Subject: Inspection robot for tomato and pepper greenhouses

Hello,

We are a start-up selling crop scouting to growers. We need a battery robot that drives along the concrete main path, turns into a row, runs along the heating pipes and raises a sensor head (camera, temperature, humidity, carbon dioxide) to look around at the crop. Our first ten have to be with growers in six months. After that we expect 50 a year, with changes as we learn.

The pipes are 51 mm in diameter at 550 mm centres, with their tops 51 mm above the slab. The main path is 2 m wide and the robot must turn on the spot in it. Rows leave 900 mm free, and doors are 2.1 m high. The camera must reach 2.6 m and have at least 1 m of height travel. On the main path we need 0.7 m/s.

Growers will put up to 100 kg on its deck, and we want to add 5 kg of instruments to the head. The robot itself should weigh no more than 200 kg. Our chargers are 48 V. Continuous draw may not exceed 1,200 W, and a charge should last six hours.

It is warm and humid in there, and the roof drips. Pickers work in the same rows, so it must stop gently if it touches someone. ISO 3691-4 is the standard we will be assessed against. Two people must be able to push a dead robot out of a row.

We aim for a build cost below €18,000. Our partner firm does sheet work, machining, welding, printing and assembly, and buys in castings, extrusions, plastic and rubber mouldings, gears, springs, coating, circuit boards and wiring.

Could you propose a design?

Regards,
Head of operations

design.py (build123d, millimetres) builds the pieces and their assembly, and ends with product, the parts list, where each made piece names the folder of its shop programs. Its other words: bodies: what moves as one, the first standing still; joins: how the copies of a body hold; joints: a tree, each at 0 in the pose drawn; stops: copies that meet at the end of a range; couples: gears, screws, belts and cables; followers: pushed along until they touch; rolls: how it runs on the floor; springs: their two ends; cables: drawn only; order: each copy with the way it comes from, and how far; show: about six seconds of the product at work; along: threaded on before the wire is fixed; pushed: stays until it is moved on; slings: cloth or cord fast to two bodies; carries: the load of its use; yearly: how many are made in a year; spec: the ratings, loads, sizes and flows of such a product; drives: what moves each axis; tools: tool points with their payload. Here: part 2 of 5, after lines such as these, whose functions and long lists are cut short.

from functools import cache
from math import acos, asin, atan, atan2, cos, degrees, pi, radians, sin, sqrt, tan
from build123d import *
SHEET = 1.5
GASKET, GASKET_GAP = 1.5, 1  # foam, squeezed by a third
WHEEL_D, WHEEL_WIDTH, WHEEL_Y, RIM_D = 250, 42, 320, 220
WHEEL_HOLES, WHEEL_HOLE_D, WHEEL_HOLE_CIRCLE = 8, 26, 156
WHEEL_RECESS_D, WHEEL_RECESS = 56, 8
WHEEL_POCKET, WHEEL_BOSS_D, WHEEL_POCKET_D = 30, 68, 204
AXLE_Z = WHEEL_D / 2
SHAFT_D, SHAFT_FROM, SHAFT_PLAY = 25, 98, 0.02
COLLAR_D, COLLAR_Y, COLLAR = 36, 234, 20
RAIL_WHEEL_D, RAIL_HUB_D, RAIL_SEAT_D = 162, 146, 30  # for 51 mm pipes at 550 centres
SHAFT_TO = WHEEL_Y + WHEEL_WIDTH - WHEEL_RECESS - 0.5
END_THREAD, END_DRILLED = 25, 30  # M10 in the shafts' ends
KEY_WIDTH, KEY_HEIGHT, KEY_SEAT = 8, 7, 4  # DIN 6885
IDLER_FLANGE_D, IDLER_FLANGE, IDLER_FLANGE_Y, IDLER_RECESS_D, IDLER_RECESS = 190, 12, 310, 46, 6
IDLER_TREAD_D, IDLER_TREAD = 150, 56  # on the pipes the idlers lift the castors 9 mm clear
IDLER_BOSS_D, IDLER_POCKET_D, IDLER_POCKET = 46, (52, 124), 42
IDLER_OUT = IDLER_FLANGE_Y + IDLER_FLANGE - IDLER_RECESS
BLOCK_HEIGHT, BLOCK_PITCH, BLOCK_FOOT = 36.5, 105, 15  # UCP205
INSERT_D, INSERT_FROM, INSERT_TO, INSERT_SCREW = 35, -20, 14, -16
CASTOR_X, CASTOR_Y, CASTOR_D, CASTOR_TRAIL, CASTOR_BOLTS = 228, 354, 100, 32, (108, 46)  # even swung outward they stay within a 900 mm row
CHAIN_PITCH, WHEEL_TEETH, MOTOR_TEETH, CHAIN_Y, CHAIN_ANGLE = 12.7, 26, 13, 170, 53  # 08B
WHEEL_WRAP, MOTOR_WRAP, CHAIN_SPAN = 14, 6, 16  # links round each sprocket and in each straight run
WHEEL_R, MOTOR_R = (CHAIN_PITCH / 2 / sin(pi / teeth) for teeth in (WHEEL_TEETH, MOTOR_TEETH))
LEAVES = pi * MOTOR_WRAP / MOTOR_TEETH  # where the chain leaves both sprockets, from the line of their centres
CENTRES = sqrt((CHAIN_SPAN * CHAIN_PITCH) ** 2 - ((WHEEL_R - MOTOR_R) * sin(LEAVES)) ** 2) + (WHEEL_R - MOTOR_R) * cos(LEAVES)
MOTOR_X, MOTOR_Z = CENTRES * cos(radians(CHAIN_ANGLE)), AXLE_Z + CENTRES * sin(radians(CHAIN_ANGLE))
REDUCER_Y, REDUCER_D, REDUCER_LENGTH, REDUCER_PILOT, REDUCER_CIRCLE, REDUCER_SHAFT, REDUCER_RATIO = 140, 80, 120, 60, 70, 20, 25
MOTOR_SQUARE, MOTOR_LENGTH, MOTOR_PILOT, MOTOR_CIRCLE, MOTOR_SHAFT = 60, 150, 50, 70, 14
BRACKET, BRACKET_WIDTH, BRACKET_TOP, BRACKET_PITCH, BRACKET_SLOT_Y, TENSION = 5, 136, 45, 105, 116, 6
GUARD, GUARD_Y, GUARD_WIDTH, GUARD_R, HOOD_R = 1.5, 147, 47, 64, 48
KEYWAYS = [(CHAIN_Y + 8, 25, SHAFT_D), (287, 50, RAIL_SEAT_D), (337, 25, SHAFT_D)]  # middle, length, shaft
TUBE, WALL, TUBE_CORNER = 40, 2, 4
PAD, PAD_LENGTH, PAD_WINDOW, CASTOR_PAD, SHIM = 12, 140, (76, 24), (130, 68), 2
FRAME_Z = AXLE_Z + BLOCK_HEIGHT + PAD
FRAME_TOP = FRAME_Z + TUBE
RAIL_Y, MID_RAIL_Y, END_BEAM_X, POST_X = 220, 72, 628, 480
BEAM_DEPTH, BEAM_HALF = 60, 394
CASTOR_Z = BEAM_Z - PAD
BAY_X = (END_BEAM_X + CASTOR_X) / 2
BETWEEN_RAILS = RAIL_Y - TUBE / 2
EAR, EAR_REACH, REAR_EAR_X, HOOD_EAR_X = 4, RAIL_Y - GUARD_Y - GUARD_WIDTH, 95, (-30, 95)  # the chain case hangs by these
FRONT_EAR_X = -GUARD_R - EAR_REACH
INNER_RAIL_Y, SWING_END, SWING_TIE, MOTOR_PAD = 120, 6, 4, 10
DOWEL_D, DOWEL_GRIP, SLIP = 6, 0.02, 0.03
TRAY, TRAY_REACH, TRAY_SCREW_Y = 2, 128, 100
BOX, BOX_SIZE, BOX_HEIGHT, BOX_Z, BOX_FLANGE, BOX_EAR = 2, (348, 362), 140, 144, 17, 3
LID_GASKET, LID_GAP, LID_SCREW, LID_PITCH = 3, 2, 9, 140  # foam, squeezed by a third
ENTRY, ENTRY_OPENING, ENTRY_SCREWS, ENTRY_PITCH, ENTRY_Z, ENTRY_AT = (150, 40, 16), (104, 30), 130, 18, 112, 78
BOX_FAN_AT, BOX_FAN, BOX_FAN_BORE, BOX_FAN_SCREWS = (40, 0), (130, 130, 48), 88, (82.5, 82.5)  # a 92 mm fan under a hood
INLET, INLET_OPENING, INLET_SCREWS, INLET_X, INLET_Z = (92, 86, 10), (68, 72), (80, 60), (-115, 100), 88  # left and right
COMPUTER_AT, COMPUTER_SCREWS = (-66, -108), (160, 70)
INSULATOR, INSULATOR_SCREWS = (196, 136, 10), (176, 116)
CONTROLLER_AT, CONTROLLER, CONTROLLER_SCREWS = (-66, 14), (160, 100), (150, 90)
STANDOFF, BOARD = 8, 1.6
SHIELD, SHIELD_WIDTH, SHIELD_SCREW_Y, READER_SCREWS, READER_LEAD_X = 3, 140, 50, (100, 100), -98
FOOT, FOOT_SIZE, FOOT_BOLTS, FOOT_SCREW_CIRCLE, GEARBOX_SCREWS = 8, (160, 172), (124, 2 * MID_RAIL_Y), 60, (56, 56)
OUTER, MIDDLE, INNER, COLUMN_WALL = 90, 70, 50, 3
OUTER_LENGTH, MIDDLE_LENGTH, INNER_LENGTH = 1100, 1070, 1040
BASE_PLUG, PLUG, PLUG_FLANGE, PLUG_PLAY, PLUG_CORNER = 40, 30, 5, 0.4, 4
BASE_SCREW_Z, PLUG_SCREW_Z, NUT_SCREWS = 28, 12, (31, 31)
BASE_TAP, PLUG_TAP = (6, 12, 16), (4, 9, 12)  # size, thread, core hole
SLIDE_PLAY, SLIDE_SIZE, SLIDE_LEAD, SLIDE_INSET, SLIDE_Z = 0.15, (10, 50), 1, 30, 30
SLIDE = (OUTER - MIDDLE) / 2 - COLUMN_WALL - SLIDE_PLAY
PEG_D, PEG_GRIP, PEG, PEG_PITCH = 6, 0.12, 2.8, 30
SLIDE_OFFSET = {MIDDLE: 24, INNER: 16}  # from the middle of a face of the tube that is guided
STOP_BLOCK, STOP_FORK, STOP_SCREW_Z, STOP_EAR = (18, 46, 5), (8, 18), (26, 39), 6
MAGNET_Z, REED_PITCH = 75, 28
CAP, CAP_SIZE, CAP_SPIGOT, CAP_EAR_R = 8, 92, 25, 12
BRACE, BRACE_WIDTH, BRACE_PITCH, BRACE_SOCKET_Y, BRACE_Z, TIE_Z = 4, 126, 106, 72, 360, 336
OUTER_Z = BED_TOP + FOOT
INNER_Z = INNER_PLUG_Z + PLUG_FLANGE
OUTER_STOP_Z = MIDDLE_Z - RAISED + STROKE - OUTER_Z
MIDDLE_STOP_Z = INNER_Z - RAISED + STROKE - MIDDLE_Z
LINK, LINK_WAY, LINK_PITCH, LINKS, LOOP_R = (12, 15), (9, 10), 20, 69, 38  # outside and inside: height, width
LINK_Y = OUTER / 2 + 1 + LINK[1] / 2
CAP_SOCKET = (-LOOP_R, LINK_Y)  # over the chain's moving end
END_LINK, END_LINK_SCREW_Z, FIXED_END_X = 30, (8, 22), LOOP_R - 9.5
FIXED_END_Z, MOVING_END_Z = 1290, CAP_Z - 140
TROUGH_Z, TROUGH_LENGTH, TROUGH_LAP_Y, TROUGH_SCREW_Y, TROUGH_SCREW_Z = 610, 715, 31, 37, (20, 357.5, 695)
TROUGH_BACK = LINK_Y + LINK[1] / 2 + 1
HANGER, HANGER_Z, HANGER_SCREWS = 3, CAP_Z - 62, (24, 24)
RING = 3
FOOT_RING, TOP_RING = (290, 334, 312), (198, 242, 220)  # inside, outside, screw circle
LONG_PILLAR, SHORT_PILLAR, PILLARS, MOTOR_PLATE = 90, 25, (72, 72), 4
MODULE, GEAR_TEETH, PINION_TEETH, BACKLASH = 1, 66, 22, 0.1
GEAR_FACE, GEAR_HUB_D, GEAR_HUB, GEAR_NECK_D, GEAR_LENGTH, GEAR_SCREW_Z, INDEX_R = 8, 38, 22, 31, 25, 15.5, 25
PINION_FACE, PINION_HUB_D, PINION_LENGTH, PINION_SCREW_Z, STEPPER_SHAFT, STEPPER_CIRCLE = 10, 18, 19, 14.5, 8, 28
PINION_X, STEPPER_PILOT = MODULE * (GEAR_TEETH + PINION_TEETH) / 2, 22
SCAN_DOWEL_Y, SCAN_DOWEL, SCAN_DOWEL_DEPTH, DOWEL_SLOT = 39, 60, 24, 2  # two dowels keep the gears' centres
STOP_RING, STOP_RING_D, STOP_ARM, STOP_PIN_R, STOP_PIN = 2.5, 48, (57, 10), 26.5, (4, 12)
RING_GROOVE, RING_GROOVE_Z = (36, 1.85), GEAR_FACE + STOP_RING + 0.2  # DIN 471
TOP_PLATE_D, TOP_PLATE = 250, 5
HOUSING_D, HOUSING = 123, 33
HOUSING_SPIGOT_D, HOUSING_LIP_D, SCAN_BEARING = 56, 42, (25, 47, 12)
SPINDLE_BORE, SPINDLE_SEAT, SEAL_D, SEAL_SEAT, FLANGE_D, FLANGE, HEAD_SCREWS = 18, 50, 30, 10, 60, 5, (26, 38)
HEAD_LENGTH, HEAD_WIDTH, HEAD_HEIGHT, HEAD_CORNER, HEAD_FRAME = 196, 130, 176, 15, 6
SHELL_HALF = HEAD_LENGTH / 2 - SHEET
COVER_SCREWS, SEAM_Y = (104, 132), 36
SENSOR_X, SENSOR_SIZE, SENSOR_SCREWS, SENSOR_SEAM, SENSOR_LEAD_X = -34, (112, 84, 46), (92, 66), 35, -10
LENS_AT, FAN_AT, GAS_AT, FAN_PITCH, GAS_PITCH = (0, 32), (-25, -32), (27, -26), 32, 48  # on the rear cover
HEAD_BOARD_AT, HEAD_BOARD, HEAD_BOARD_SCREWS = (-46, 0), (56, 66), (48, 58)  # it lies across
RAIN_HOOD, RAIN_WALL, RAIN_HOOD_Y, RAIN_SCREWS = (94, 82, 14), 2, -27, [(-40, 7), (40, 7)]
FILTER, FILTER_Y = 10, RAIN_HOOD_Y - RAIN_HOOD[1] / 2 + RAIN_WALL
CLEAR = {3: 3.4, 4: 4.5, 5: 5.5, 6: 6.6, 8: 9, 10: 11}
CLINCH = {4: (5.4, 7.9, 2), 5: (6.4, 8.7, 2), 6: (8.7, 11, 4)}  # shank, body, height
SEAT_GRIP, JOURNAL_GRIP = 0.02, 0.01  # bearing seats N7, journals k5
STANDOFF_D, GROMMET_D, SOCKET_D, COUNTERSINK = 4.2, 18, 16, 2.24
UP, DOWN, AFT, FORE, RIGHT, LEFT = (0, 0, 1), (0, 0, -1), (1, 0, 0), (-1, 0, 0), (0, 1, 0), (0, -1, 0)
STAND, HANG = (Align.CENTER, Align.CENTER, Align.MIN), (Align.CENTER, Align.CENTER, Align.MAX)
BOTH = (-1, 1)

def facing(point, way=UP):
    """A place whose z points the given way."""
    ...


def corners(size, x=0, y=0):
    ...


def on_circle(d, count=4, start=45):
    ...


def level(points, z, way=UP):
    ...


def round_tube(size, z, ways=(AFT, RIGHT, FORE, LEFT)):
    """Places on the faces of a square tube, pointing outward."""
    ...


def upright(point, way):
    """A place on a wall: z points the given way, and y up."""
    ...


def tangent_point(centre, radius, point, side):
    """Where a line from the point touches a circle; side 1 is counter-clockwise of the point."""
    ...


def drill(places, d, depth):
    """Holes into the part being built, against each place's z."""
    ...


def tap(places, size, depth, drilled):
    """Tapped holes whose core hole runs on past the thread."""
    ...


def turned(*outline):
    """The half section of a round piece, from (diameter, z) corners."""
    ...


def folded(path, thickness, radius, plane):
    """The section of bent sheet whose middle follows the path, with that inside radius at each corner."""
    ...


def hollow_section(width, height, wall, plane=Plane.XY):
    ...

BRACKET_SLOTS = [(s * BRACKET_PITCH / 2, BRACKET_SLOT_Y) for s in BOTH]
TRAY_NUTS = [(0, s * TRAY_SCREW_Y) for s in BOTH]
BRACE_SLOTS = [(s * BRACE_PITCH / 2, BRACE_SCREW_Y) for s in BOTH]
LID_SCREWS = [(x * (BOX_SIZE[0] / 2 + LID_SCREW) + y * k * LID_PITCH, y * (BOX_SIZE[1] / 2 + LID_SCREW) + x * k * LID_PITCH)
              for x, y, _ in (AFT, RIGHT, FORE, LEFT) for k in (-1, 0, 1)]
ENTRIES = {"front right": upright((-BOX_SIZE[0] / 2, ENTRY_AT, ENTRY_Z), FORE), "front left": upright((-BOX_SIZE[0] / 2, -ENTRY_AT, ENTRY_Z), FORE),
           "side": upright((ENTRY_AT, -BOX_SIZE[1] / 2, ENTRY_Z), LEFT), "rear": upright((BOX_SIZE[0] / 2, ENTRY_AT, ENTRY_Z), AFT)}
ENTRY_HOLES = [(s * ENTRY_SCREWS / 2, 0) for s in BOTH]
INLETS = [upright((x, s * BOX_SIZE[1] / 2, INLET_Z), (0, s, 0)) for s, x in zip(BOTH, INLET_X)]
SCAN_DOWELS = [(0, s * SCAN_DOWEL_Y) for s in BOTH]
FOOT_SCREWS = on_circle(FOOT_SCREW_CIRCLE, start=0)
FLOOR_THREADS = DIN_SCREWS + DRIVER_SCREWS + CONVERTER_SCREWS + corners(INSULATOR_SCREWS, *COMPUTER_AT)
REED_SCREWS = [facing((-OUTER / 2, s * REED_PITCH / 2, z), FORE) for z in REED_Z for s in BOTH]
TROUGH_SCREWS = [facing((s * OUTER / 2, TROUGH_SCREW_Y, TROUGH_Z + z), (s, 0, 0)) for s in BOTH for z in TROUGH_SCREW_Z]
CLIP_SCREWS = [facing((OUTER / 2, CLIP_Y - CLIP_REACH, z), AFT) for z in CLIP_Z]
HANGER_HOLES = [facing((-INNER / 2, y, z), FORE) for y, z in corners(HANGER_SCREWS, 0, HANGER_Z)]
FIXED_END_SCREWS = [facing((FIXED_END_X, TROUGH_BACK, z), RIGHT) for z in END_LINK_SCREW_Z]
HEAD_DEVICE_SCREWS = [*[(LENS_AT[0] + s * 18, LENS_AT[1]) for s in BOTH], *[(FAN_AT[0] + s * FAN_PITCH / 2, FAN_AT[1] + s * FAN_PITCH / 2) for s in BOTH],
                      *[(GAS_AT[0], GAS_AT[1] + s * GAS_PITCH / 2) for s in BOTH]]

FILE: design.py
def make_control_box():
    """Four walls with a rim; its corners are welded watertight. z = 0 is its floor."""
    rim, gap = BOX_HEIGHT - BOX / 2, 0.15
    with BuildPart() as box:
        for across, along, plane in ((BOX_SIZE[0] / 2, BOX_SIZE[1] / 2, Plane.XY), (BOX_SIZE[1] / 2, BOX_SIZE[0] / 2, Plane.XY.rotated((0, 0, 90)))):
            wall, edge = across - BOX / 2, across + BOX_FLANGE
            section = Plane(origin=(0, 0, 0), x_dir=plane.x_dir, z_dir=-plane.y_dir)
            extrude(folded([(-edge, rim), (-wall, rim), (-wall, -BOX / 2), (wall, -BOX / 2), (wall, rim), (edge, rim)], BOX, BOX, section), along - 2 * BOX - 1, both=True)
            with BuildSketch(section):
                with GridLocations(2 * wall, 0, 2, 1), Locations((0, BOX + 1)):
                    Rectangle(BOX, BOX_HEIGHT - 3 * BOX - 2, align=(Align.CENTER, Align.MIN))
            extrude(amount=along - BOX - gap, both=True)
            with BuildSketch(plane.offset(BOX_HEIGHT)):
                start, mitred = across + BOX + 1, along - across - 2 * gap
                with PolarLocations(0, 2):
                    Polygon((start, -start - mitred), (edge, -edge - mitred), (edge, edge + mitred), (start, start + mitred), align=None)
            extrude(amount=-BOX)
        with BuildSketch(*ENTRIES.values()):
            RectangleRounded(*ENTRY_OPENING, 3)
            with Locations(ENTRY_HOLES):
                Circle(CLEAR[4] / 2)
        extrude(amount=-BOX, mode=Mode.SUBTRACT)
        with BuildSketch(*INLETS):
            RectangleRounded(*INLET_OPENING, 3)
            with Locations(corners(INLET_SCREWS)):
                Circle(CLEAR[4] / 2)
        extrude(amount=-BOX, mode=Mode.SUBTRACT)
        drill(level(FLOOR_THREADS, 0) + level(LID_SCREWS, BOX_HEIGHT), CLINCH[4][0], BOX)
        drill(level(corners(CONTROLLER_SCREWS, *CONTROLLER_AT), 0), STANDOFF_D, BOX)
    return box.part


def make_box_ear():
    """Hangs the control box on a beam; x = 0 is the box's wall, z = 0 the beam's top."""
    screw = END_BEAM_X - BAY_X - BOX_SIZE[0] / 2
    with BuildPart() as ear:
        extrude(folded([(BOX_EAR / 2, 18), (BOX_EAR / 2, BOX_EAR / 2), (screw + 14, BOX_EAR / 2)], BOX_EAR, BOX_EAR, Plane.XZ), TRAY_SCREW_Y + 20, both=True)
        drill(level([(screw, y) for _, y in TRAY_NUTS], BOX_EAR), 7, BOX_EAR)
    return ear.part


def make_lid_blank(thickness):
    with BuildPart() as lid:
        with BuildSketch():
            RectangleRounded(*[size + 2 * BOX_FLANGE for size in BOX_SIZE], 4)
            with Locations(LID_SCREWS):
                Circle(5.5 / 2, mode=Mode.SUBTRACT)
        extrude(amount=thickness)
    return lid.part


def make_box_lid():
    with BuildPart() as lid:
        add(make_lid_blank(BOX))
        drill(level([BOX_FAN_AT], BOX), BOX_FAN_BORE, BOX)
        drill(level(corners(BOX_FAN_SCREWS, *BOX_FAN_AT), BOX), CLEAR[4], BOX)
    return lid.part


def make_lid_gasket():
    with BuildPart() as gasket:
        add(make_lid_blank(LID_GASKET))
        with BuildSketch():
            RectangleRounded(*[size + 2 * BOX for size in BOX_SIZE], 4)
        extrude(amount=LID_GASKET, mode=Mode.SUBTRACT)
    return gasket.part


def make_insulating_plate():
    with BuildPart() as plate:
        with BuildSketch():
            RectangleRounded(*INSULATOR[:2], 6)
            with Locations(corners(INSULATOR_SCREWS)):
                Circle(CLEAR[4] / 2, mode=Mode.SUBTRACT)
            with Locations(corners(COMPUTER_SCREWS)):
                Circle(4 / 2, mode=Mode.SUBTRACT)
        extrude(amount=INSULATOR[2])
    return plate.part


def make_board(size, screws):
    with BuildPart() as board:
        with BuildSketch():
            Rectangle(*size)
            with Locations(corners(screws)):
                Circle(3.2 / 2, mode=Mode.SUBTRACT)
        extrude(amount=BOARD)
    return board.part


def make_controller_board():
    return make_board(CONTROLLER, CONTROLLER_SCREWS)


def make_head_board():
    return make_board(HEAD_BOARD, HEAD_BOARD_SCREWS)


def make_shield_plate():
    with BuildPart() as plate:
        with BuildSketch():
            RectangleRounded(2 * CASTOR_X + TUBE - 8, SHIELD_WIDTH, 8)
            for places, d in ((corners((2 * CASTOR_X, 2 * SHIELD_SCREW_Y)), 7), (corners(READER_SCREWS), CLEAR[4]), ([(READER_LEAD_X, 0)], GROMMET_D)):
                with Locations(places):
                    Circle(d / 2, mode=Mode.SUBTRACT)
        extrude(amount=SHIELD)
    return plate.part


def make_motor_bracket():
    """x = 0 lies under the motor's axis, y = 0 on the robot's middle, z = 0 on the motor pad."""
    axis, half = MOTOR_Z - FRAME_TOP - MOTOR_PAD, BRACKET_WIDTH / 2
    top = axis + BRACKET_TOP
    with BuildPart() as bracket:
        path = [(BRACKET_SLOT_Y - 14, BRACKET / 2), (REDUCER_Y + BRACKET / 2, BRACKET / 2), (REDUCER_Y + BRACKET / 2, top)]
        extrude(folded(path, BRACKET, BRACKET, Plane.YZ), half, both=True)
        with BuildSketch(Plane.XZ.offset(-REDUCER_Y)):
            for s in BOTH:
                Polygon(*[(s * x, z) for x, z in ((half, 30), (half, top), (30, top))][::s], align=None)
        extrude(amount=-BRACKET, mode=Mode.SUBTRACT)
        drill([facing((0, REDUCER_Y, axis), LEFT)], REDUCER_PILOT + 0.4, BRACKET)
        drill([facing((x, REDUCER_Y, axis + z), LEFT) for x, z in on_circle(REDUCER_CIRCLE)], CLEAR[6], BRACKET)
        with BuildSketch():
            with Locations(BRACKET_SLOTS):
                SlotCenterToCenter(2 * TENSION, CLEAR[8])  # tensions the chain
        extrude(amount=BRACKET, mode=Mode.SUBTRACT)
    return bracket.part


AXLE, MOTOR_AXIS = (0, AXLE_Z), (MOTOR_X, MOTOR_Z)
CASE_FRONT, CASE_REAR = (-GUARD_R, FRAME_TOP), (MOTOR_X + HOOD_R, FRAME_TOP)  # where the chain's guard and hood meet
GUARD_EARS = [Plane((FRONT_EAR_X, CHAIN_Y, FRAME_TOP), x_dir=AFT, z_dir=DOWN).location, Plane((REAR_EAR_X, RAIL_Y, FRAME_Z), x_dir=LEFT, z_dir=DOWN).location,
              *[Plane((x, RAIL_Y, FRAME_TOP), x_dir=LEFT, z_dir=UP).location for x in HOOD_EAR_X]]


def make_case_band(centre, radius, start, end):
    """Runs upright from the start, round a sprocket, and on to the end."""
    r, inward = radius - GUARD / 2, 1 if start[0] < end[0] else -1
    x, end = centre[0] - inward * r, (end[0] - inward * 2 * GUARD, end[1] - inward * GUARD)
    touch = tangent_point(centre, r, end, -1)
    corner = (x, touch[1] + (x - touch[0]) * (end[1] - touch[1]) / (end[0] - touch[0]))
    with BuildPart() as band:
        extrude(folded([(x, start[1]), corner, end], GUARD, radius - GUARD, Plane.XZ), GUARD_WIDTH / 2 - GUARD, both=True)
    return band.part


def make_chain_guard():
    """With its two cheeks it rises round the wheel sprocket, between a swing arm's rails."""
    with BuildPart() as guard:
        add(make_case_band(AXLE, GUARD_R, CASE_FRONT, CASE_REAR))
        drill([facing((0, 0, AXLE_Z - GUARD_R), DOWN)], 8, 2 * GUARD)  # drain
    return guard.part


def make_chain_hood():
    return make_case_band(MOTOR_AXIS, HOOD_R, CASE_REAR, CASE_FRONT)


def make_guard_cheek():
    with BuildPart() as cheek:
        with BuildSketch():
            Polygon((-GUARD_R, AXLE_Z), tangent_point(AXLE, GUARD_R, CASE_REAR, -1), CASE_REAR, CASE_FRONT, align=None)
            with Locations(AXLE):
                Circle(GUARD_R)
            SlotCenterPoint((0, FRAME_TOP), AXLE, SHAFT_D + 6, mode=Mode.SUBTRACT)
        extrude(amount=GUARD)
    return cheek.part


def make_hood_cheek():
    with BuildPart() as cheek:
        with BuildSketch():
            Polygon(CASE_FRONT, CASE_REAR, (CASE_REAR[0], MOTOR_Z), tangent_point(MOTOR_AXIS, HOOD_R, CASE_FRONT, -1), align=None)
            with Locations(MOTOR_AXIS):
                Circle(HOOD_R)
        extrude(amount=GUARD)
    return cheek.part


def make_hood_gusset():
    """The hood's inner side; the motor bracket closes the rest."""
    with BuildPart() as gusset:
        add(make_hood_cheek())
        split(bisect_by=Plane.YZ.offset(MOTOR_X - HOOD_R + 3), keep=Keep.BOTTOM)
    return gusset.part


def make_guard_ear():
    with BuildPart() as ear:
        with BuildSketch():
            Circle(10)
            Rectangle(EAR_REACH, 20, align=(Align.MIN, Align.CENTER))
            Circle(6.6 / 2, mode=Mode.SUBTRACT)
        extrude(amount=EAR)
    return ear.part


# ---------------------------------------------------------------- shafts and wheels

def drive_shaft_outline():
    """z is the distance from the robot's middle."""
    seat, hub, shoulder = RAIL_SEAT_D - SHAFT_PLAY, SHAFT_D - SHAFT_PLAY, COLLAR_Y + COLLAR
    return [(hub - 2, SHAFT_FROM), (hub, SHAFT_FROM + 1), (hub, COLLAR_Y), (COLLAR_D, COLLAR_Y), (COLLAR_D, shoulder), (seat, shoulder),
            (seat, WHEEL_Y - 0.5), (seat - 1, WHEEL_Y), (hub, WHEEL_Y), (hub, SHAFT_TO - 1), (hub - 2, SHAFT_TO)]


def make_drive_shaft():
    with BuildPart() as shaft:
        revolve(turned((0, SHAFT_FROM), *drive_shaft_outline(), (0, SHAFT_TO)), Axis.Z)
        for z, length, d in KEYWAYS:
            with BuildSketch(Plane.YZ.offset(d / 2 - KEY_SEAT)):
                with Locations((0, z)):
                    SlotOverall(length, KEY_WIDTH, rotation=90)
            extrude(amount=KEY_HEIGHT, mode=Mode.SUBTRACT)
        tap([facing((0, 0, SHAFT_TO))], 10, END_THREAD, END_DRILLED)
    return shaft.part


def keyway_top(bore):
    return bore / 2 + KEY_HEIGHT - KEY_SEAT + 0.3


def cut_keyway(bore, length):
    Box(keyway_top(bore), KEY_WIDTH, length, align=(Align.MIN, Align.CENTER, Align.MIN), mode=Mode.SUBTRACT)


def make_wheel_hub():
    floor = WHEEL_WIDTH - WHEEL_RECESS
    with BuildPart() as hub:
        revolve(turned((SHAFT_D, 0.5), (SHAFT_D + 1, 0), (RIM_D - 2, 0), (RIM_D, 1), (RIM_D, WHEEL_WIDTH - 1), (RIM_D - 2, WHEEL_WIDTH),
                       (WHEEL_RECESS_D, WHEEL_WIDTH), (WHEEL_RECESS_D, floor), (SHAFT_D, floor)), Axis.Z)
        with BuildSketch():
            Circle(WHEEL_POCKET_D / 2)
            Circle(WHEEL_BOSS_D / 2, mode=Mode.SUBTRACT)
        extrude(amount=WHEEL_POCKET, mode=Mode.SUBTRACT)
        with Locations((0, 0, WHEEL_WIDTH)), PolarLocations(WHEEL_HOLE_CIRCLE / 2, WHEEL_HOLES):
            Hole(WHEEL_HOLE_D / 2)
        cut_keyway(SHAFT_D, floor)
    return hub.part


def make_rubber_ring(rim, outside, width, corner):
    with BuildPart() as tyre:
        revolve(turned((rim + 0.1, 0), (outside, 0), (outside, width), (rim + 0.1, width)), Axis.Z)
        fillet(tyre.edges().filter_by(GeomType.CIRCLE).group_by(SortBy.RADIUS)[-1], corner)
    return tyre.part


def make_tyre():
    return make_rubber_ring(RIM_D, WHEEL_D, WHEEL_WIDTH, 5)


RAIL_WHEEL = WHEEL_Y - COLLAR_Y - COLLAR - 0.6
RAIL_TYRE = RAIL_WHEEL - 2


def make_rail_wheel():
    with BuildPart() as wheel:
        Cylinder(RAIL_HUB_D / 2, RAIL_WHEEL, align=STAND)
        chamfer(wheel.edges().filter_by(GeomType.CIRCLE), 1)
        Hole(RAIL_SEAT_D / 2)
        chamfer(wheel.edges().filter_by(GeomType.CIRCLE).group_by(SortBy.RADIUS)[0], 1)
        cut_keyway(RAIL_SEAT_D, RAIL_WHEEL)
    return wheel.part


def make_rail_tyre():  # grips the wet pipe
    return make_rubber_ring(RAIL_HUB_D, RAIL_WHEEL_D, RAIL_TYRE, 3)


IDLER_FROM = RAIL_Y + INSERT_TO
IDLER_BORE = SHAFT_D - 0.1


def idler_outline():
    tread, outside = IDLER_FLANGE_Y - IDLER_TREAD, IDLER_FLANGE_Y + IDLER_FLANGE
    return [(33, IDLER_FROM), (IDLER_BOSS_D, IDLER_FROM + 7), (IDLER_BOSS_D, tread), (IDLER_TREAD_D - 4, tread), (IDLER_TREAD_D, tread + 2),
            (IDLER_TREAD_D, IDLER_FLANGE_Y), (IDLER_FLANGE_D, IDLER_FLANGE_Y + 5), (IDLER_FLANGE_D, outside - 2), (IDLER_FLANGE_D - 4, outside),
            (IDLER_RECESS_D, outside), (IDLER_RECESS_D, IDLER_OUT)]


def make_idler_wheel():
    with BuildPart() as wheel:
        revolve(turned((IDLER_BORE, IDLER_FROM + 1), (IDLER_BORE + 2, IDLER_FROM), *idler_outline(), (IDLER_BORE, IDLER_OUT)), Axis.Z)
        with BuildSketch(Plane.XY.offset(IDLER_FLANGE_Y - IDLER_TREAD)):
            Circle(IDLER_POCKET_D[1] / 2)
            Circle(IDLER_POCKET_D[0] / 2, mode=Mode.SUBTRACT)
        extrude(amount=IDLER_POCKET, mode=Mode.SUBTRACT)
    return wheel.part


IDLER_HALF = IDLER_OUT  # the end washers seat on steel, and keep the wheels on even if the nylon swells loose


def make_idler_shaft():
    with BuildPart() as shaft:
        Cylinder(SHAFT_D / 2, 2 * IDLER_HALF)
        tap([facing((0, 0, s * IDLER_HALF), (0, 0, s)) for s in BOTH], 10, END_THREAD, END_DRILLED)
    return shaft.part


# ---------------------------------------------------------------- lift column

def make_foot_plate():
    with BuildPart() as plate:
        with BuildSketch():
            RectangleRounded(*FOOT_SIZE, 12)
            Circle(27 / 2, mode=Mode.SUBTRACT)
            for size, d in ((FOOT_BOLTS, CLEAR[8]), (GEARBOX_SCREWS, CLEAR[6])):
                with Locations(corners(size)):
                    Circle(d / 2, mode=Mode.SUBTRACT)
        extrude(amount=FOOT)
        with Locations(*level(FOOT_SCREWS, 0, DOWN)):
            CounterSinkHole(CLEAR[6] / 2, COUNTERSINK * 6 / 2, counter_sink_angle=90)
    return plate.part


def plug_size(tube):
    return tube - 2 * COLUMN_WALL - PLUG_PLAY


THRUST_BEARING, BASE_BORE, BASE_THREAD, FOOT_THREAD = (12, 32, 10), 27, 18, (14, 18)


def make_base_plug():
    with BuildPart() as plug:
        with BuildSketch():
            RectangleRounded(plug_size(OUTER), plug_size(OUTER), PLUG_CORNER)
            Circle(BASE_BORE / 2, mode=Mode.SUBTRACT)
        extrude(amount=BASE_PLUG)
        drill([facing((0, 0, 0), DOWN)], THRUST_BEARING[1] - SEAT_GRIP, THRUST_BEARING[2])
        tap(level(FOOT_SCREWS, 0, DOWN), 6, *FOOT_THREAD)
        tap(level(corners(GEARBOX_SCREWS), 0, DOWN), 6, BASE_THREAD, BASE_PLUG)
        tap(round_tube(plug_size(OUTER), BASE_SCREW_Z), *BASE_TAP)
    return plug.part


MIDDLE_BORE, INNER_BORE, COUNTERBORE_D, COUNTERBORE, EAR_ROOT = 20, 28, 8, 5, 10


def make_plug(tube, bore, heads, turn):
    """Closes a tube's foot and carries its lead nut. Its two ears meet the next tube's stop blocks."""
    with BuildPart() as plug:
        with BuildSketch() as flange:
            RectangleRounded(tube, tube, TUBE_CORNER)
            root, tip = STOP_BLOCK[0] / 2 + STOP_EAR, STOP_BLOCK[0] / 2
            with PolarLocations(tube / 2, 2, turn):
                Polygon((0, -root), (STOP_EAR, -tip), (STOP_EAR, tip), (0, root), align=None)
            fillet(flange.vertices().filter_by(lambda v: sorted(round(abs(c), 3) for c in (v.X, v.Y)) == [root, tube / 2]), EAR_ROOT)
        extrude(amount=PLUG_FLANGE)
        with BuildSketch():
            RectangleRounded(plug_size(tube), plug_size(tube), PLUG_CORNER)
        extrude(amount=PLUG)
        Hole(bore / 2)
        drill(level(corners(NUT_SCREWS), PLUG), CLEAR[4], PLUG)
        drill(heads, COUNTERBORE_D, COUNTERBORE)
        tap(round_tube(plug_size(tube), PLUG_FLANGE + PLUG_SCREW_Z), *PLUG_TAP)
    return plug.part


def make_middle_plug():
    return make_plug(MIDDLE, MIDDLE_BORE, level(corners(NUT_SCREWS), 0, DOWN), 0)


def make_inner_plug():
    return make_plug(INNER, INNER_BORE, level(corners(NUT_SCREWS), PLUG), 90)


def slide_row(size, guided, z):
    """Two places near the corners of each face of a tube."""
    return [upright((w[0] * size / 2, w[1] * size / 2, z), w) * Pos(s * SLIDE_OFFSET[guided], 0) for w in (AFT, RIGHT, FORE, LEFT) for s in BOTH]


def peg_holes(row):
    return [place * Pos(0, s * PEG_PITCH / 2) for place in row for s in BOTH]


def stop_screws(stops):
    return [place * Pos(0, z) for place in stops for z in STOP_SCREW_Z]


# Each moving tube has eight slide pads outside its foot, and runs through eight more inside the mouth of the tube round it.
MIDDLE_FOOT, OUTER_MOUTH = slide_row(MIDDLE, MIDDLE, SLIDE_Z), slide_row(OUTER, MIDDLE, OUTER_LENGTH - SLIDE_INSET)
INNER_FOOT, MIDDLE_MOUTH = slide_row(INNER, INNER, SLIDE_Z), slide_row(MIDDLE, INNER, MIDDLE_LENGTH - SLIDE_INSET)
OUTER_STOPS = [upright((s * OUTER / 2, 0, OUTER_STOP_Z), (s, 0, 0)) for s in BOTH]
MIDDLE_STOPS = [upright((0, s * MIDDLE / 2, MIDDLE_STOP_Z), (0, s, 0)) for s in BOTH]


def make_outer_tube():
    with BuildPart() as tube:
        extrude(hollow_section(OUTER, OUTER, COLUMN_WALL), OUTER_LENGTH)
        drill(round_tube(OUTER, BASE_SCREW_Z) + stop_screws(OUTER_STOPS), CLEAR[6], COLUMN_WALL)
        drill(peg_holes(OUTER_MOUTH), PEG_D, COLUMN_WALL)
        drill(REED_SCREWS + [Pos(0, 0, -OUTER_Z) * place for place in TROUGH_SCREWS + CLIP_SCREWS], 3, COLUMN_WALL)
    return tube.part


def make_middle_tube():
    with BuildPart() as tube:
        extrude(hollow_section(MIDDLE, MIDDLE, COLUMN_WALL), MIDDLE_LENGTH)
        drill(round_tube(MIDDLE, PLUG_SCREW_Z), CLEAR[4], COLUMN_WALL)
        drill(stop_screws(MIDDLE_STOPS), CLEAR[6], COLUMN_WALL)
        drill(peg_holes(MIDDLE_FOOT + MIDDLE_MOUTH), PEG_D, COLUMN_WALL)
        drill(round_tube(MIDDLE, MAGNET_Z, (FORE,)), 10.1, COLUMN_WALL)
    return tube.part


def make_inner_tube():
    with BuildPart() as tube:
        extrude(hollow_section(INNER, INNER, COLUMN_WALL), INNER_LENGTH)
        drill(round_tube(INNER, PLUG_SCREW_Z) + round_tube(INNER, INNER_LENGTH - PLUG_SCREW_Z), CLEAR[4], COLUMN_WALL)
        drill(peg_holes(INNER_FOOT), PEG_D, COLUMN_WALL)
        drill([Pos(0, 0, -INNER_Z) * place for place in HANGER_HOLES], 3, COLUMN_WALL)
    return tube.part


def make_slide_pad():
    """Lies on a tube's wall, with its pegs pressed into it; the next tube shuts it in. Each set is faced to leave 0.15 at the tightest place of its tubes."""
    with BuildPart() as pad:
        Box(*SLIDE_SIZE, SLIDE, align=STAND)
        chamfer(pad.edges().filter_by(Axis.X).group_by(Axis.Z)[-1], SLIDE_LEAD)
        with GridLocations(0, PEG_PITCH, 1, 2):
            Cylinder((PEG_D + PEG_GRIP) / 2, PEG, align=HANG)
    return pad.part


def make_stop_block():
    """Is screwed inside a tube, and ends the next one's travel; its fork passes that tube's plug screw."""
    width, length, thickness = STOP_BLOCK
    with BuildPart() as block:
        with BuildSketch():
            Rectangle(width, length, align=(Align.CENTER, Align.MIN))
            SlotOverall(2 * STOP_FORK[1], STOP_FORK[0], rotation=90, mode=Mode.SUBTRACT)
            with Locations([(0, z) for z in STOP_SCREW_Z]):
                Circle(6 / 2, mode=Mode.SUBTRACT)
        extrude(amount=thickness)
    return block.part


def make_chain_trough():
    """Laps the outer tube on both sides, guides the energy chain's loop, and keeps the bellows off it."""
    x, y = (OUTER + SHEET) / 2, TROUGH_BACK + SHEET / 2
    with BuildPart() as trough:
        extrude(folded([(-x, TROUGH_LAP_Y), (-x, y), (x, y), (x, TROUGH_LAP_Y)], SHEET, SHEET, Plane.XY), TROUGH_LENGTH, dir=UP)
        holes = TROUGH_SCREWS + [Pos(0, 0, FIXED_END_Z) * place for place in FIXED_END_SCREWS]
        drill([Pos(0, 0, -TROUGH_Z) * place * Pos(0, 0, SHEET) for place in holes], CLEAR[3], SHEET)
    return trough.part


def make_chain_hanger():
    """Reaches from the inner tube over the other two, and down to the energy chain's moving end; the origin lies between its four screws."""
    half, drop = HANGER_SCREWS[0] / 2 + 8, MOVING_END_Z - HANGER_Z
    near, far = (LINK_Y + s * LINK[1] / 2 for s in BOTH)
    with BuildPart() as hanger:
        with BuildSketch() as outline:
            Polygon((-half, half), (-half, -half), (near, -half), (near, drop), (far, drop), (far, 0), (half, half), align=None)
            fillet(outline.vertices(), 3)
            with Locations(corners(HANGER_SCREWS) + [(LINK_Y, drop + z) for z in END_LINK_SCREW_Z]):
                Circle(CLEAR[3] / 2, mode=Mode.SUBTRACT)
        extrude(amount=HANGER)
    return hanger.part

def cap_outline():
    with BuildSketch() as outline:
        RectangleRounded(CAP_SIZE, CAP_SIZE, 10)
        roots = [(-CAP_SIZE / 2, 0), (0, CAP_SIZE / 2)]
        with Locations(CAP_SOCKET):
            Circle(CAP_EAR_R)
        Polygon(*roots, tangent_point(CAP_SOCKET, CAP_EAR_R, roots[1], 1), tangent_point(CAP_SOCKET, CAP_EAR_R, roots[0], -1), align=None)
        fillet([outline.vertices().sort_by_distance((*root, 0))[0] for root in roots], 25)
    return outline.sketch


def make_mast_cap():
    with BuildPart() as cap:
        extrude(cap_outline(), CAP)
        with BuildSketch():
            RectangleRounded(plug_size(INNER), plug_size(INNER), PLUG_CORNER)
        extrude(amount=-CAP_SPIGOT)
        drill(level(corners(PILLARS), CAP), 6, CAP)
        drill(level([CAP_SOCKET], CAP), SOCKET_D, CAP)  # tapped for the mast cable's socket
        tap(round_tube(plug_size(INNER), -PLUG_SCREW_Z), *PLUG_TAP)
    return cap.part


def make_mast_brace():
    """Two of these clamp the column between the top rails; z = 0 is the top of their pads."""
    near, tie = OUTER / 2 + BRACE / 2, TIE_Z - BRACE_Z
    with BuildPart() as brace:
        extrude(folded([(near, tie - 12), (near, BRACE / 2), (BETWEEN_RAILS - 4, BRACE / 2)], BRACE, BRACE, Plane.YZ), BRACE_WIDTH / 2, both=True)
        drill([facing((s * BRACE_PITCH / 2, OUTER / 2, tie), LEFT) for s in BOTH], 7.5, BRACE)
        with BuildSketch():
            with Locations(BRACE_SLOTS):
                SlotOverall(14, CLEAR[6], rotation=90)  # sets the column plumb
            with Locations((0, BRACE_SOCKET_Y)):
                Circle((SOCKET_D + 0.3) / 2)
            with Locations((0, 136)):
                RectangleRounded(76, 70, 10)
        extrude(amount=BRACE, mode=Mode.SUBTRACT)
    return brace.part


# ---------------------------------------------------------------- bellows clamps, scan unit and head

def make_clamp_ring(inside, outside, circle):
    with BuildPart() as ring:
        with BuildSketch():
            Circle(outside / 2)
            Circle(inside / 2, mode=Mode.SUBTRACT)
            with Locations(on_circle(circle)):
                Circle(CLEAR[5] / 2, mode=Mode.SUBTRACT)
        extrude(amount=RING)
    return ring.part


def make_foot_ring():
    return make_clamp_ring(*FOOT_RING)


def make_top_ring():
    """One of two halves, which go under the bellows' upper flange."""
    with BuildPart() as half:
        add(make_clamp_ring(*TOP_RING))
        split(bisect_by=Plane.YZ.offset(0.5))
    return half.part


def make_stepper_plate():
    with BuildPart() as plate:
        with BuildSketch():
            RectangleRounded(CAP_SIZE, CAP_SIZE, 10)
            with Locations((PINION_X, 0)):
                Circle(21)
            for places, d in ((corners(PILLARS), CLEAR[6]), ([(0, 0)], SPINDLE_BORE), ([(PINION_X, 0)], STEPPER_PILOT + SLIP), ([(-INDEX_R, 0)], 8), (SCAN_DOWELS[:1], DOWEL_D + SLIP),
                              ([(PINION_X + x, y) for x, y in on_circle(STEPPER_CIRCLE)], CLEAR[3])):
                with Locations(places):
                    Circle(d / 2, mode=Mode.SUBTRACT)
            with Locations(SCAN_DOWELS[1]):
                SlotCenterToCenter(DOWEL_SLOT, DOWEL_D + SLIP, rotation=90, mode=Mode.SUBTRACT)  # takes up the scatter in the dowels' distance
        extrude(amount=MOTOR_PLATE)
    return plate.part


def make_top_plate():
    with BuildPart() as plate:
        with BuildSketch():
            Circle(TOP_PLATE_D / 2)
            Circle(HOUSING_SPIGOT_D / 2 + 0.25, mode=Mode.SUBTRACT)
            for places, d in ((corners(PILLARS) + SCAN_DOWELS, CLEAR[6]), (on_circle(TOP_RING[2]), 5)):
                with Locations(places):
                    Circle(d / 2, mode=Mode.SUBTRACT)
        extrude(amount=TOP_PLATE)
    return plate.part


HOUSING_COUNTERBORE, HOUSING_BORE, CLIP_GROOVE = (11, 7), SCAN_BEARING[1] - SEAT_GRIP, (49.5, 1.85)


def make_scan_housing():
    bore = HOUSING_BORE
    with BuildPart() as housing:
        revolve(turned((HOUSING_LIP_D, -TOP_PLATE), (HOUSING_SPIGOT_D - 1, -TOP_PLATE), (HOUSING_SPIGOT_D, 0.5 - TOP_PLATE), (HOUSING_SPIGOT_D, 0), (HOUSING_D, 0),
                       (HOUSING_D, HOUSING - 1), (HOUSING_D - 2, HOUSING), (bore + 1, HOUSING), (bore, HOUSING - 0.5), (bore, 0), (HOUSING_LIP_D, 0)), Axis.Z)
        drill([facing((0, 0, 2 * SCAN_BEARING[2]), DOWN)], *CLIP_GROOVE)
        with Locations(*level(corners(PILLARS), HOUSING)):
            CounterBoreHole(CLEAR[6] / 2, HOUSING_COUNTERBORE[0] / 2, HOUSING_COUNTERBORE[1])
        drill(level(SCAN_DOWELS, 0, DOWN), DOWEL_D - DOWEL_GRIP, SCAN_DOWEL_DEPTH + 1)
    return housing.part


def spindle_outline():
    seat, under = SCAN_BEARING[0] + JOURNAL_GRIP, SPINDLE_SEAT + SEAL_SEAT
    return [(seat - 1, 0), (seat, 0.5), (seat, SPINDLE_SEAT), (SEAL_D - 1, SPINDLE_SEAT), (SEAL_D, SPINDLE_SEAT + 1), (SEAL_D, under), (FLANGE_D, under), (FLANGE_D, under + FLANGE)]


SPINDLE_FLAT = (0.8, 11.5, 21.5)  # depth, from, to


def make_spindle():
    length = SPINDLE_SEAT + SEAL_SEAT + FLANGE
    depth, start, end = SPINDLE_FLAT
    with BuildPart() as spindle:
        revolve(turned((SPINDLE_BORE, 0), *spindle_outline(), (SPINDLE_BORE, length)), Axis.Z)
        drill(level(corners(HEAD_SCREWS), length), 4, FLANGE)
        with Locations((0, SCAN_BEARING[0] / 2, start)):
            Box(20, 2 * depth, end - start, align=STAND, mode=Mode.SUBTRACT)
    return spindle.part


def gear_outline(teeth):
    """Involute teeth of 20 degrees, one of them on +x."""
    pitch = MODULE * teeth / 2
    base, root, tip = pitch * cos(radians(20)), pitch - 1.25 * MODULE, pitch + MODULE
    involute = lambda r: tan(acos(min(base / r, 1))) - acos(min(base / r, 1))
    half = lambda r: (pi * MODULE / 2 - BACKLASH) / (2 * pitch) + involute(pitch) - involute(r)
    at = lambda r, a: (r * cos(a), r * sin(a))
    low = max(base, root)
    with BuildSketch() as outline:
        with BuildLine():
            for k in range(teeth):
                a, b = 2 * pi * k / teeth, 2 * pi * (k + 1) / teeth
                for s in BOTH:
                    ThreePointArc(*[at(r, a + s * half(r)) for r in (low, pitch, tip)])
                    if low > root:
                        Line(at(root, a + s * half(low)), at(low, a + s * half(low)))
                Line(at(tip, a - half(tip)), at(tip, a + half(tip)))
                Line(at(root, a + half(low)), at(root, b - half(low)))
        make_face()
    return outline.sketch


GEAR_BORE, PINION_BORE, INDEX_D = SCAN_BEARING[0] + 0.04, STEPPER_SHAFT + 0.02, 7.5


def make_scan_gear():
    with BuildPart() as gear:
        extrude(gear_outline(GEAR_TEETH), GEAR_FACE)
        Cylinder(GEAR_HUB_D / 2, GEAR_HUB, align=STAND)
        Cylinder(GEAR_NECK_D / 2, GEAR_LENGTH, align=STAND)
        add(Pos(0, 0, RING_GROOVE_Z) * make_ring(RING_GROOVE[0], GEAR_HUB_D + 1, RING_GROOVE[1]), mode=Mode.SUBTRACT)
        Hole(GEAR_BORE / 2)
        chamfer(gear.edges().group_by(Axis.Z)[-1].sort_by(SortBy.RADIUS)[0], 0.5)
        drill(level([(-INDEX_R, 0)], 0, DOWN), INDEX_D, GEAR_FACE)  # the home switch finds this hole
        drill(level([(STOP_PIN_R, 0)], 0, DOWN), STOP_PIN[0] - DOWEL_GRIP, GEAR_FACE)
        drill([facing((0, GEAR_HUB_D / 2, GEAR_SCREW_Z), RIGHT)], 5, GEAR_HUB_D / 2)
    return gear.part


def make_stop_ring():
    """Turns loose on the gear's hub. The gear's pin takes its arm along to a pillar, so the head stops 17 degrees past a half turn each way."""
    with BuildPart() as ring:
        with BuildSketch() as outline:
            Circle(STOP_RING_D / 2)
            Rectangle(*STOP_ARM, align=(Align.MAX, Align.CENTER))
            fillet(outline.vertices().filter_by(lambda v: v.X < -STOP_RING_D / 2), 1)
            Circle(GEAR_HUB_D / 2 + 0.25, mode=Mode.SUBTRACT)
        extrude(amount=STOP_RING)
    return ring.part


def pinion_rim(beyond=0):
    """The teeth's upper ends are bevelled, and lead the gear in."""
    tip = MODULE * (PINION_TEETH + 2)
    return [(tip + 4 * beyond, 0), (tip + 4 * beyond, PINION_FACE - 1 - beyond), (tip - 4, PINION_FACE)]


def make_scan_pinion():
    with BuildPart() as pinion:
        extrude(gear_outline(PINION_TEETH), PINION_FACE)
        revolve(turned((0, 0), *pinion_rim(0.1), (0, PINION_FACE)), Axis.Z, mode=Mode.INTERSECT)
        Cylinder(PINION_HUB_D / 2, PINION_LENGTH, align=STAND)
        Hole(PINION_BORE / 2)
        drill([facing((PINION_HUB_D / 2, 0, PINION_SCREW_Z), AFT)], 4, PINION_HUB_D / 2)
    return pinion.part


def make_head_shell():
    y, low, high = (HEAD_WIDTH - SHEET) / 2, SHEET / 2, HEAD_HEIGHT - SHEET / 2
    with BuildPart() as shell:
        path = [(SEAM_Y + 0.2, low), (y, low), (y, high), (-y, high), (-y, low), (SEAM_Y - 0.2, low)]
        extrude(folded(path, SHEET, HEAD_CORNER, Plane.YZ), SHELL_HALF, both=True)
        drill(level(corners(HEAD_SCREWS), SHEET), CLEAR[4], SHEET)
        drill(level([(0, 0)], SHEET), SPINDLE_BORE + 0.5, SHEET)
        standoffs = corners(HEAD_BOARD_SCREWS[::-1], *HEAD_BOARD_AT)
        drill(level(standoffs, SHEET), STANDOFF_D, SHEET)
        drill(level(standoffs[:2] + corners(HEAD_SCREWS)[2:], HEAD_HEIGHT), 8, SHEET)  # for the driver, under the sensor's gasket
        shared = [((a[0] + b[0]) / 2, (a[1] + b[1]) / 2) for a, b in zip(standoffs[2:], corners(HEAD_SCREWS))]
        drill(level(shared + [(SENSOR_X + SENSOR_LEAD_X, 0)], HEAD_HEIGHT), 15, SHEET)  # likewise, and for the sensor's plug
        drill(level(corners(SENSOR_SCREWS, SENSOR_X), HEAD_HEIGHT), CLINCH[4][0], SHEET)
        with BuildSketch():
            with Locations((76, -6)), GridLocations(7, 0, 3, 1):
                SlotOverall(60, 3.5, rotation=90)  # air outlet
        extrude(amount=SHEET, mode=Mode.SUBTRACT)
    return shell.part


def make_head_frame(thickness=HEAD_FRAME, screw=4):
    with BuildPart() as frame:
        with BuildSketch() as outline:
            RectangleRounded(HEAD_WIDTH - 2 * SHEET - 0.2, HEAD_HEIGHT - 2 * SHEET - 0.2, HEAD_CORNER)
            Rectangle(COVER_SCREWS[0] + 6, COVER_SCREWS[1] - 16, mode=Mode.SUBTRACT)
            Rectangle(COVER_SCREWS[0] - 16, COVER_SCREWS[1] + 6, mode=Mode.SUBTRACT)
            fillet(outline.face().inner_wires()[0].vertices(), 4)
            with Locations(corners(COVER_SCREWS)):
                Circle(screw / 2, mode=Mode.SUBTRACT)
        extrude(amount=thickness)
    return frame.part


def make_cover_gasket():  # the cover seats on the shell's edge, and squeezes it by a third
    return make_head_frame(GASKET, CLEAR[4])


def make_sensor_gasket():
    with BuildPart() as gasket:
        with BuildSketch():
            RectangleRounded(SENSOR_SIZE[0] - 1, SENSOR_SIZE[1] - 1, 7.5)
            for places, d in ((corners(SENSOR_SCREWS), CLEAR[4]), ([(SENSOR_LEAD_X, 0)], 15)):
                with Locations(places):
                    Circle(d / 2, mode=Mode.SUBTRACT)
        extrude(amount=GASKET)
    return gasket.part


def make_rain_hood():
    """Covers the air inlets, and is open only below, where it holds the filter."""
    with BuildPart() as hood:
        with Locations((0, RAIN_HOOD_Y)):
            Box(*RAIN_HOOD, align=STAND)
        offset(amount=-RAIN_WALL, openings=[hood.faces().sort_by(Axis.Z)[0], hood.faces().sort_by(Axis.Y)[0]], kind=Kind.INTERSECTION)
        with Locations(*RAIN_SCREWS):
            Box(10, 10, RAIN_HOOD[2], align=STAND)
        with Locations((0, FILTER_Y + FILTER / 2)), GridLocations(RAIN_HOOD[0] - 10, FILTER + RAIN_WALL, 2, 2):
            Box(10, RAIN_WALL, RAIN_HOOD[2], align=STAND)  # the filter lies between these ledges
        fillet(hood.edges().filter_by(Axis.X).group_by(Axis.Y)[-1].sort_by(Axis.Z)[-1], 4)
        drill(level(RAIN_SCREWS, 0, DOWN), 2.3, 11)
    return hood.part


def make_air_filter():  # open-cell foam, pushed into the rain hood
    with BuildPart() as mat:
        Box(RAIN_HOOD[0] - 2 * RAIN_WALL, RAIN_HOOD[2] - RAIN_WALL, FILTER, align=STAND)
    return mat.part


def make_head_cover():
    with BuildPart() as cover:
        with BuildSketch():
            RectangleRounded(HEAD_WIDTH, HEAD_HEIGHT, HEAD_CORNER + SHEET)
            with Locations(corners(COVER_SCREWS)):
                Circle(5.5 / 2, mode=Mode.SUBTRACT)
        extrude(amount=SHEET)
    return cover.part


def make_camera_cover():
    with BuildPart() as cover:
        add(make_head_cover())
        drill(level([LENS_AT], SHEET), 24.5, SHEET)
        drill(level(HEAD_DEVICE_SCREWS + RAIN_SCREWS, SHEET), CLEAR[3], SHEET)
        with BuildSketch():
            with Locations(FAN_AT, GAS_AT), GridLocations(0, 6, 1, 5):
                SlotOverall(24, 3.5)  # air inlet
        extrude(amount=SHEET, mode=Mode.SUBTRACT)
    return cover.part


# ---------------------------------------------------------------- bought: fasteners

@cache
def make_screw(standard, size, length):
    head, key = {"ISO10642": {6: (COUNTERSINK * 6, 4)},
                 "ISO4762": {3: (5.5, 2.5), 4: (7, 3), 5: (8.5, 4), 6: (10, 5), 8: (13, 6), 10: (16, 8)},
                 "ISO7380": {3: (5.7, 2), 4: (7.6, 2.5), 5: (9.5, 3), 6: (10.5, 4)},
                 "ISO4017": {8: (13, 0), 10: (16, 0)}, "ISO4026": {4: (0, 2), 5: (0, 2.5), 6: (0, 3)}}[standard][size]
    high = size * {"ISO4762": 1, "ISO7380": 0.55, "ISO4017": 0.65, "ISO4026": 0, "ISO10642": 0}[standard]
    with BuildPart() as screw:
        Cylinder(size / 2, length, align=HANG)
        if standard == "ISO4762":
            Cylinder(head / 2, high, align=STAND)
        elif standard == "ISO7380":
            revolve(turned((0, 0), (head, 0), (head, 0.15 * high), (0.85 * head, 0.55 * high), (0.45 * head, high), (0, high)), Axis.Z)
        elif standard == "ISO10642":
            Cone(size / 2, head / 2, (head - size) / 2, align=HANG)
        elif standard == "ISO4017":
            with BuildSketch():
                RegularPolygon(head / 2, 6, major_radius=False)
            extrude(amount=high)
        if key:
            with BuildSketch(Plane.XY.offset(high)):
                RegularPolygon(key / 2, 6, major_radius=False)
            extrude(amount=-0.4 * size, mode=Mode.SUBTRACT)
    return screw.part


@cache
def make_ring(bore, outside, width):
    """Washers, bearing rings, seals and standoffs."""
    with BuildPart() as ring:
        Cylinder(outside / 2, width, align=STAND)
        Hole(bore / 2)
    return ring.part


@cache
def make_nut(size, flats, height):
    with BuildPart() as nut:
        with BuildSketch():
            RegularPolygon(flats / 2, 6, major_radius=False)
            Circle(size / 2, mode=Mode.SUBTRACT)
        extrude(amount=height)
    return nut.part


def make_lock_nut(size, flats, height, collar):
    with BuildPart() as nut:
        add([make_nut(size, flats, height), make_ring(size, flats - 1, height + collar)])
    return nut.part


def make_dowel(d, length):
    with BuildPart() as dowel:
        Cylinder(d / 2, length, align=STAND)
        chamfer(dowel.edges().filter_by(GeomType.CIRCLE), d / 10)
    return dowel.part


@cache
def make_round(*steps):
    """A solid round part from (diameter, from, to) steps."""
    with BuildPart() as part:
        for d, start, end in steps:
            with Locations((0, 0, start)):
                Cylinder(d / 2, end - start, align=STAND)
    return part.part


@cache
def make_clinch_nut(size):
    shank, body, height = CLINCH[size]
    with BuildPart() as nut:
        add(make_round((shank, -0.9, 0), (body, 0, height)))
        Hole(size / 2)
    return nut.part


def make_pillar(length):
    with BuildPart() as pillar:
        with BuildSketch():
            RegularPolygon(5, 6, major_radius=False)
        extrude(amount=length)
        Cylinder(3, 8 if length == LONG_PILLAR else 12, align=HANG)
        drill([facing((0, 0, length))], 6, 14)
    return pillar.part


SOCKET_TAIL, SOCKET_PLUG = 18, 56


def make_mast_socket():
    with BuildPart() as socket:
        add([make_round((SOCKET_D, -14, 3), (14, -SOCKET_TAIL, -14), (12, 3, 10)), make_nut(SOCKET_D, 19, 3)])
    return socket.part


def make_mast_plug():
    with BuildPart() as plug:
        add(make_round((19, 3, 16), (17, 16, 44), (12, 44, SOCKET_PLUG)))
        drill([facing((0, 0, 3), DOWN)], 12, 7)
    return plug.part


def make_bush(bore, *steps):
    with BuildPart() as bush:
        add(make_round(*steps))
        Hole(bore / 2)
    return bush.part


def make_tube_cap():
    """Closes a cross beam, and backs the side panel's lower half."""
    with BuildPart() as cap:
        with BuildSketch():
            RectangleRounded(TUBE, BEAM_DEPTH, TUBE_CORNER)
        extrude(amount=4)
        with BuildSketch():
            RectangleRounded(TUBE - 2 * WALL, BEAM_DEPTH - 2 * WALL, TUBE_CORNER - WALL)
        extrude(amount=-15)
    return cap.part


def make_circlip(inside, outside, thickness):
    with BuildPart() as clip:
        add(make_ring(inside, outside, thickness))
        Box(outside, 14, 4, align=(Align.MIN, Align.CENTER, Align.CENTER), mode=Mode.SUBTRACT)
    return clip.part


def make_key(length):
    with BuildPart() as key:
        with BuildSketch(Plane.YZ):
            SlotOverall(length, KEY_WIDTH, rotation=90)
        extrude(amount=KEY_HEIGHT)
    return key.part


# ---------------------------------------------------------------- bought: running gear

def make_pillow_block():
    """About its shaft on z; its base faces -y."""
    with BuildPart() as block:
        with BuildSketch(Plane.XZ.offset(BLOCK_HEIGHT)):
            RectangleRounded(PAD_LENGTH, 38, 12)
            with GridLocations(BLOCK_PITCH, 0, 2, 1):
                SlotOverall(19, 13, mode=Mode.SUBTRACT)
        extrude(amount=-BLOCK_FOOT)
        with BuildSketch():
            Circle(34)
            Polygon((-39, BLOCK_FOOT - BLOCK_HEIGHT), (39, BLOCK_FOOT - BLOCK_HEIGHT), (33, 6), (-33, 6), align=None)
        extrude(amount=12, both=True)
        add(make_round((INSERT_D + 0.1, -20, 20), (42.1, -7.05, 7.05)), mode=Mode.SUBTRACT)
        drill([facing((0, -BLOCK_HEIGHT, 0), LEFT)], DOWEL_D + SLIP, 9)
    return block.part


INSERT_LOCK = facing((0, INSERT_D / 2, INSERT_SCREW), RIGHT)


def make_bearing_insert():
    with BuildPart() as insert:
        add(make_round((INSERT_D, INSERT_FROM, INSERT_TO), (42, -7, 7)))
        Hole(SHAFT_D / 2)
        drill([INSERT_LOCK], 6, INSERT_D / 2)
    return insert.part


CASTOR_AXLE = (-CASTOR_TRAIL, 0, CASTOR_D / 2 - CASTOR_Z)


def make_castor_plate():
    with BuildPart() as plate:
        with BuildSketch():
            RectangleRounded(CASTOR_PAD[0] - 2, CASTOR_PAD[1] - 2, 9)
            with Locations(corners(CASTOR_BOLTS)):
                Circle(CLEAR[8] / 2, mode=Mode.SUBTRACT)
        extrude(amount=-4)
        add(make_round((60, -10, -4), (14, -15, -10), (28, -19, -14.2)))
    return plate.part


def make_castor_fork():
    x, _, z = CASTOR_AXLE
    with BuildPart() as fork:
        with BuildSketch(Plane.XZ):
            Polygon((x - 14, -10.1), (x - 14, z - 12), (x + 7, z - 12), (22, -32), (36, -19), (36, -10.1), align=None)
        extrude(amount=23, both=True)
        with Locations((0, 0, -14.1)):
            Box(120, 40, 120, align=HANG, mode=Mode.SUBTRACT)
            Cylinder(40, 4, align=STAND)
        Hole(14.1 / 2)
        with Locations(facing(CASTOR_AXLE, RIGHT)):
            add(make_round((10, -23, 23), (15, -26, -23), (15, 23, 26)))
    return fork.part


def make_castor_wheel():
    with BuildPart() as wheel:
        half = [(10.1, 19.8), (24, 19.8), (28, 15), (78, 14), (80, 17), (86, 17)]
        revolve(turned(*half, *[(d, -z) for d, z in reversed(half)]), Axis.Z)
    return wheel.part


def make_castor_tyre():
    with BuildPart() as tyre:
        Cylinder(CASTOR_D / 2, 34)
        fillet(tyre.edges().filter_by(GeomType.CIRCLE), 9)
        Hole(86 / 2)
    return tyre.part


SPROCKET_SCREW = 12


def make_sprocket(teeth, pitch_r, bore, key, hub_d, way):
    """A tooth and the keyway lie on +x; the hub stands toward way * z."""
    seat, flare = 4.3, radians(25)
    with BuildPart() as sprocket:
        with BuildSketch():
            Circle(pitch_r + 2.8)
            with PolarLocations(pitch_r, teeth, 180 / teeth):
                Circle(seat, mode=Mode.SUBTRACT)
                mouth = [(-seat * sin(flare), seat * cos(flare)), (4, seat / cos(flare) + 4 * tan(flare))]
                Polygon(*[(x, -y) for x, y in mouth], *reversed(mouth), align=None, mode=Mode.SUBTRACT)
        extrude(amount=3.6, both=True)
        Cylinder(hub_d / 2, 20 if way > 0 else 19, align=STAND if way > 0 else HANG)
        Hole((bore + 0.02) / 2)
        Box(key[1], key[0], 60, align=(Align.MIN, Align.CENTER, Align.CENTER), mode=Mode.SUBTRACT)
        drill([facing((0, hub_d / 2, way * SPROCKET_SCREW), RIGHT)], 6, hub_d / 2)
    return sprocket.part


def make_chain():
    """From the wheel sprocket at the origin to the motor sprocket on +x."""
    def wrap(centre, radius, teeth, links, start):
        return [Vector(centre, 0) + Vector(radius, 0).rotate(Axis.Z, degrees(start) + 360 * k / teeth) for k in range(links + 1)]

    def run(a, b):
        return [a + (b - a) * k / CHAIN_SPAN for k in range(1, CHAIN_SPAN)]

    large, small = wrap(0, WHEEL_R, WHEEL_TEETH, WHEEL_WRAP, LEAVES), wrap(CENTRES, MOTOR_R, MOTOR_TEETH, MOTOR_WRAP, -LEAVES)
    pins = large + run(large[-1], small[0]) + small + run(small[-1], large[0])
    links = [Location((a + b) / 2, degrees(atan2((b - a).Y, (b - a).X))) for a, b in zip(pins, pins[1:] + pins[:1])]
    with BuildPart() as chain:
        for first, z in ((0, 3.9), (1, 5.4)):
            with BuildSketch(Plane.XY.offset(z), Plane.XY.offset(-z - 1.5)):
                with Locations(*links[first::2]):
                    SlotCenterToCenter(CHAIN_PITCH, 11.4)
            extrude(amount=1.5)
        with Locations(*pins):
            Cylinder(8.5 / 2, 7.8)
    return chain.part


COUPLING_LOCK = facing((0, -15, 17 - REDUCER_LENGTH), LEFT)


def make_reducer_housing():
    with BuildPart() as housing:
        add(make_round((REDUCER_D, 26 - REDUCER_LENGTH, 0), (REDUCER_PILOT, 0, 3)))
        with BuildSketch(Plane.XY.offset(-REDUCER_LENGTH)):
            RectangleRounded(MOTOR_SQUARE, MOTOR_SQUARE, 4)
        extrude(amount=26)
        add(make_round((25.1, -30, 3), (60.2, -81.1, -24.9), (14.1, -89, -81), (32, -REDUCER_LENGTH, -88.9),
                       (MOTOR_PILOT + 0.05, -REDUCER_LENGTH, 4 - REDUCER_LENGTH)), mode=Mode.SUBTRACT)
        drill([COUPLING_LOCK * Pos(0, 0, 16)], 9, 20)
        drill(level(on_circle(REDUCER_CIRCLE), 0), 6, 14)
        drill(level(on_circle(MOTOR_CIRCLE), -REDUCER_LENGTH, DOWN), 5, 12)
    return housing.part


def make_reducer_output():
    with BuildPart() as output:
        add(make_round((60, -81, -25), (25, -25, 4), (REDUCER_SHAFT, 4, 40)))
        drill([facing((0, 0, -81), DOWN)], 14.1, 12.1)
        with Locations((REDUCER_SHAFT / 2 - 0.5, 0, 22)):
            Box(6, 6, 28)
    return output.part


def make_reducer_input():
    with BuildPart() as sun:
        add(make_round((30, 6 - REDUCER_LENGTH, -89), (14, -89, -69)))
        drill([facing((0, 0, 6 - REDUCER_LENGTH), DOWN)], MOTOR_SHAFT, 24)
        drill([COUPLING_LOCK], 6, 15)
    return sun.part


MOTOR_SOCKETS = (-85, -132)  # power with brake, encoder


def make_servo_stator():
    with BuildPart() as stator:
        with BuildSketch():
            RectangleRounded(MOTOR_SQUARE, MOTOR_SQUARE, 4)
        extrude(amount=-8)
        with BuildSketch(Plane.XY.offset(-8)):
            Rectangle(MOTOR_SQUARE, MOTOR_SQUARE)
            with Locations(corners((MOTOR_SQUARE, MOTOR_SQUARE))):
                RectangleRounded(21, 21, 5, mode=Mode.SUBTRACT)
        extrude(amount=-110)
        add(make_round((MOTOR_PILOT, 0, 3), (56, -MOTOR_LENGTH, -118)))
        with Locations(*[(0, -32, z) for z in MOTOR_SOCKETS]):
            Box(18, 16, 18)
        add(make_round((14.1, -140, 3), (32.8, -70.1, -19.9), (40.4, -100.1, -93.9), (30.4, -134.1, -131.9)), mode=Mode.SUBTRACT)
        drill(level(on_circle(MOTOR_CIRCLE), 0), CLEAR[5], 8)
    return stator.part


def make_servo_rotor():  # with its brake disc and code disc
    return make_round((MOTOR_SHAFT, -138, 29), (32, -70, -20), (40, -100, -94), (30, -134, -132))
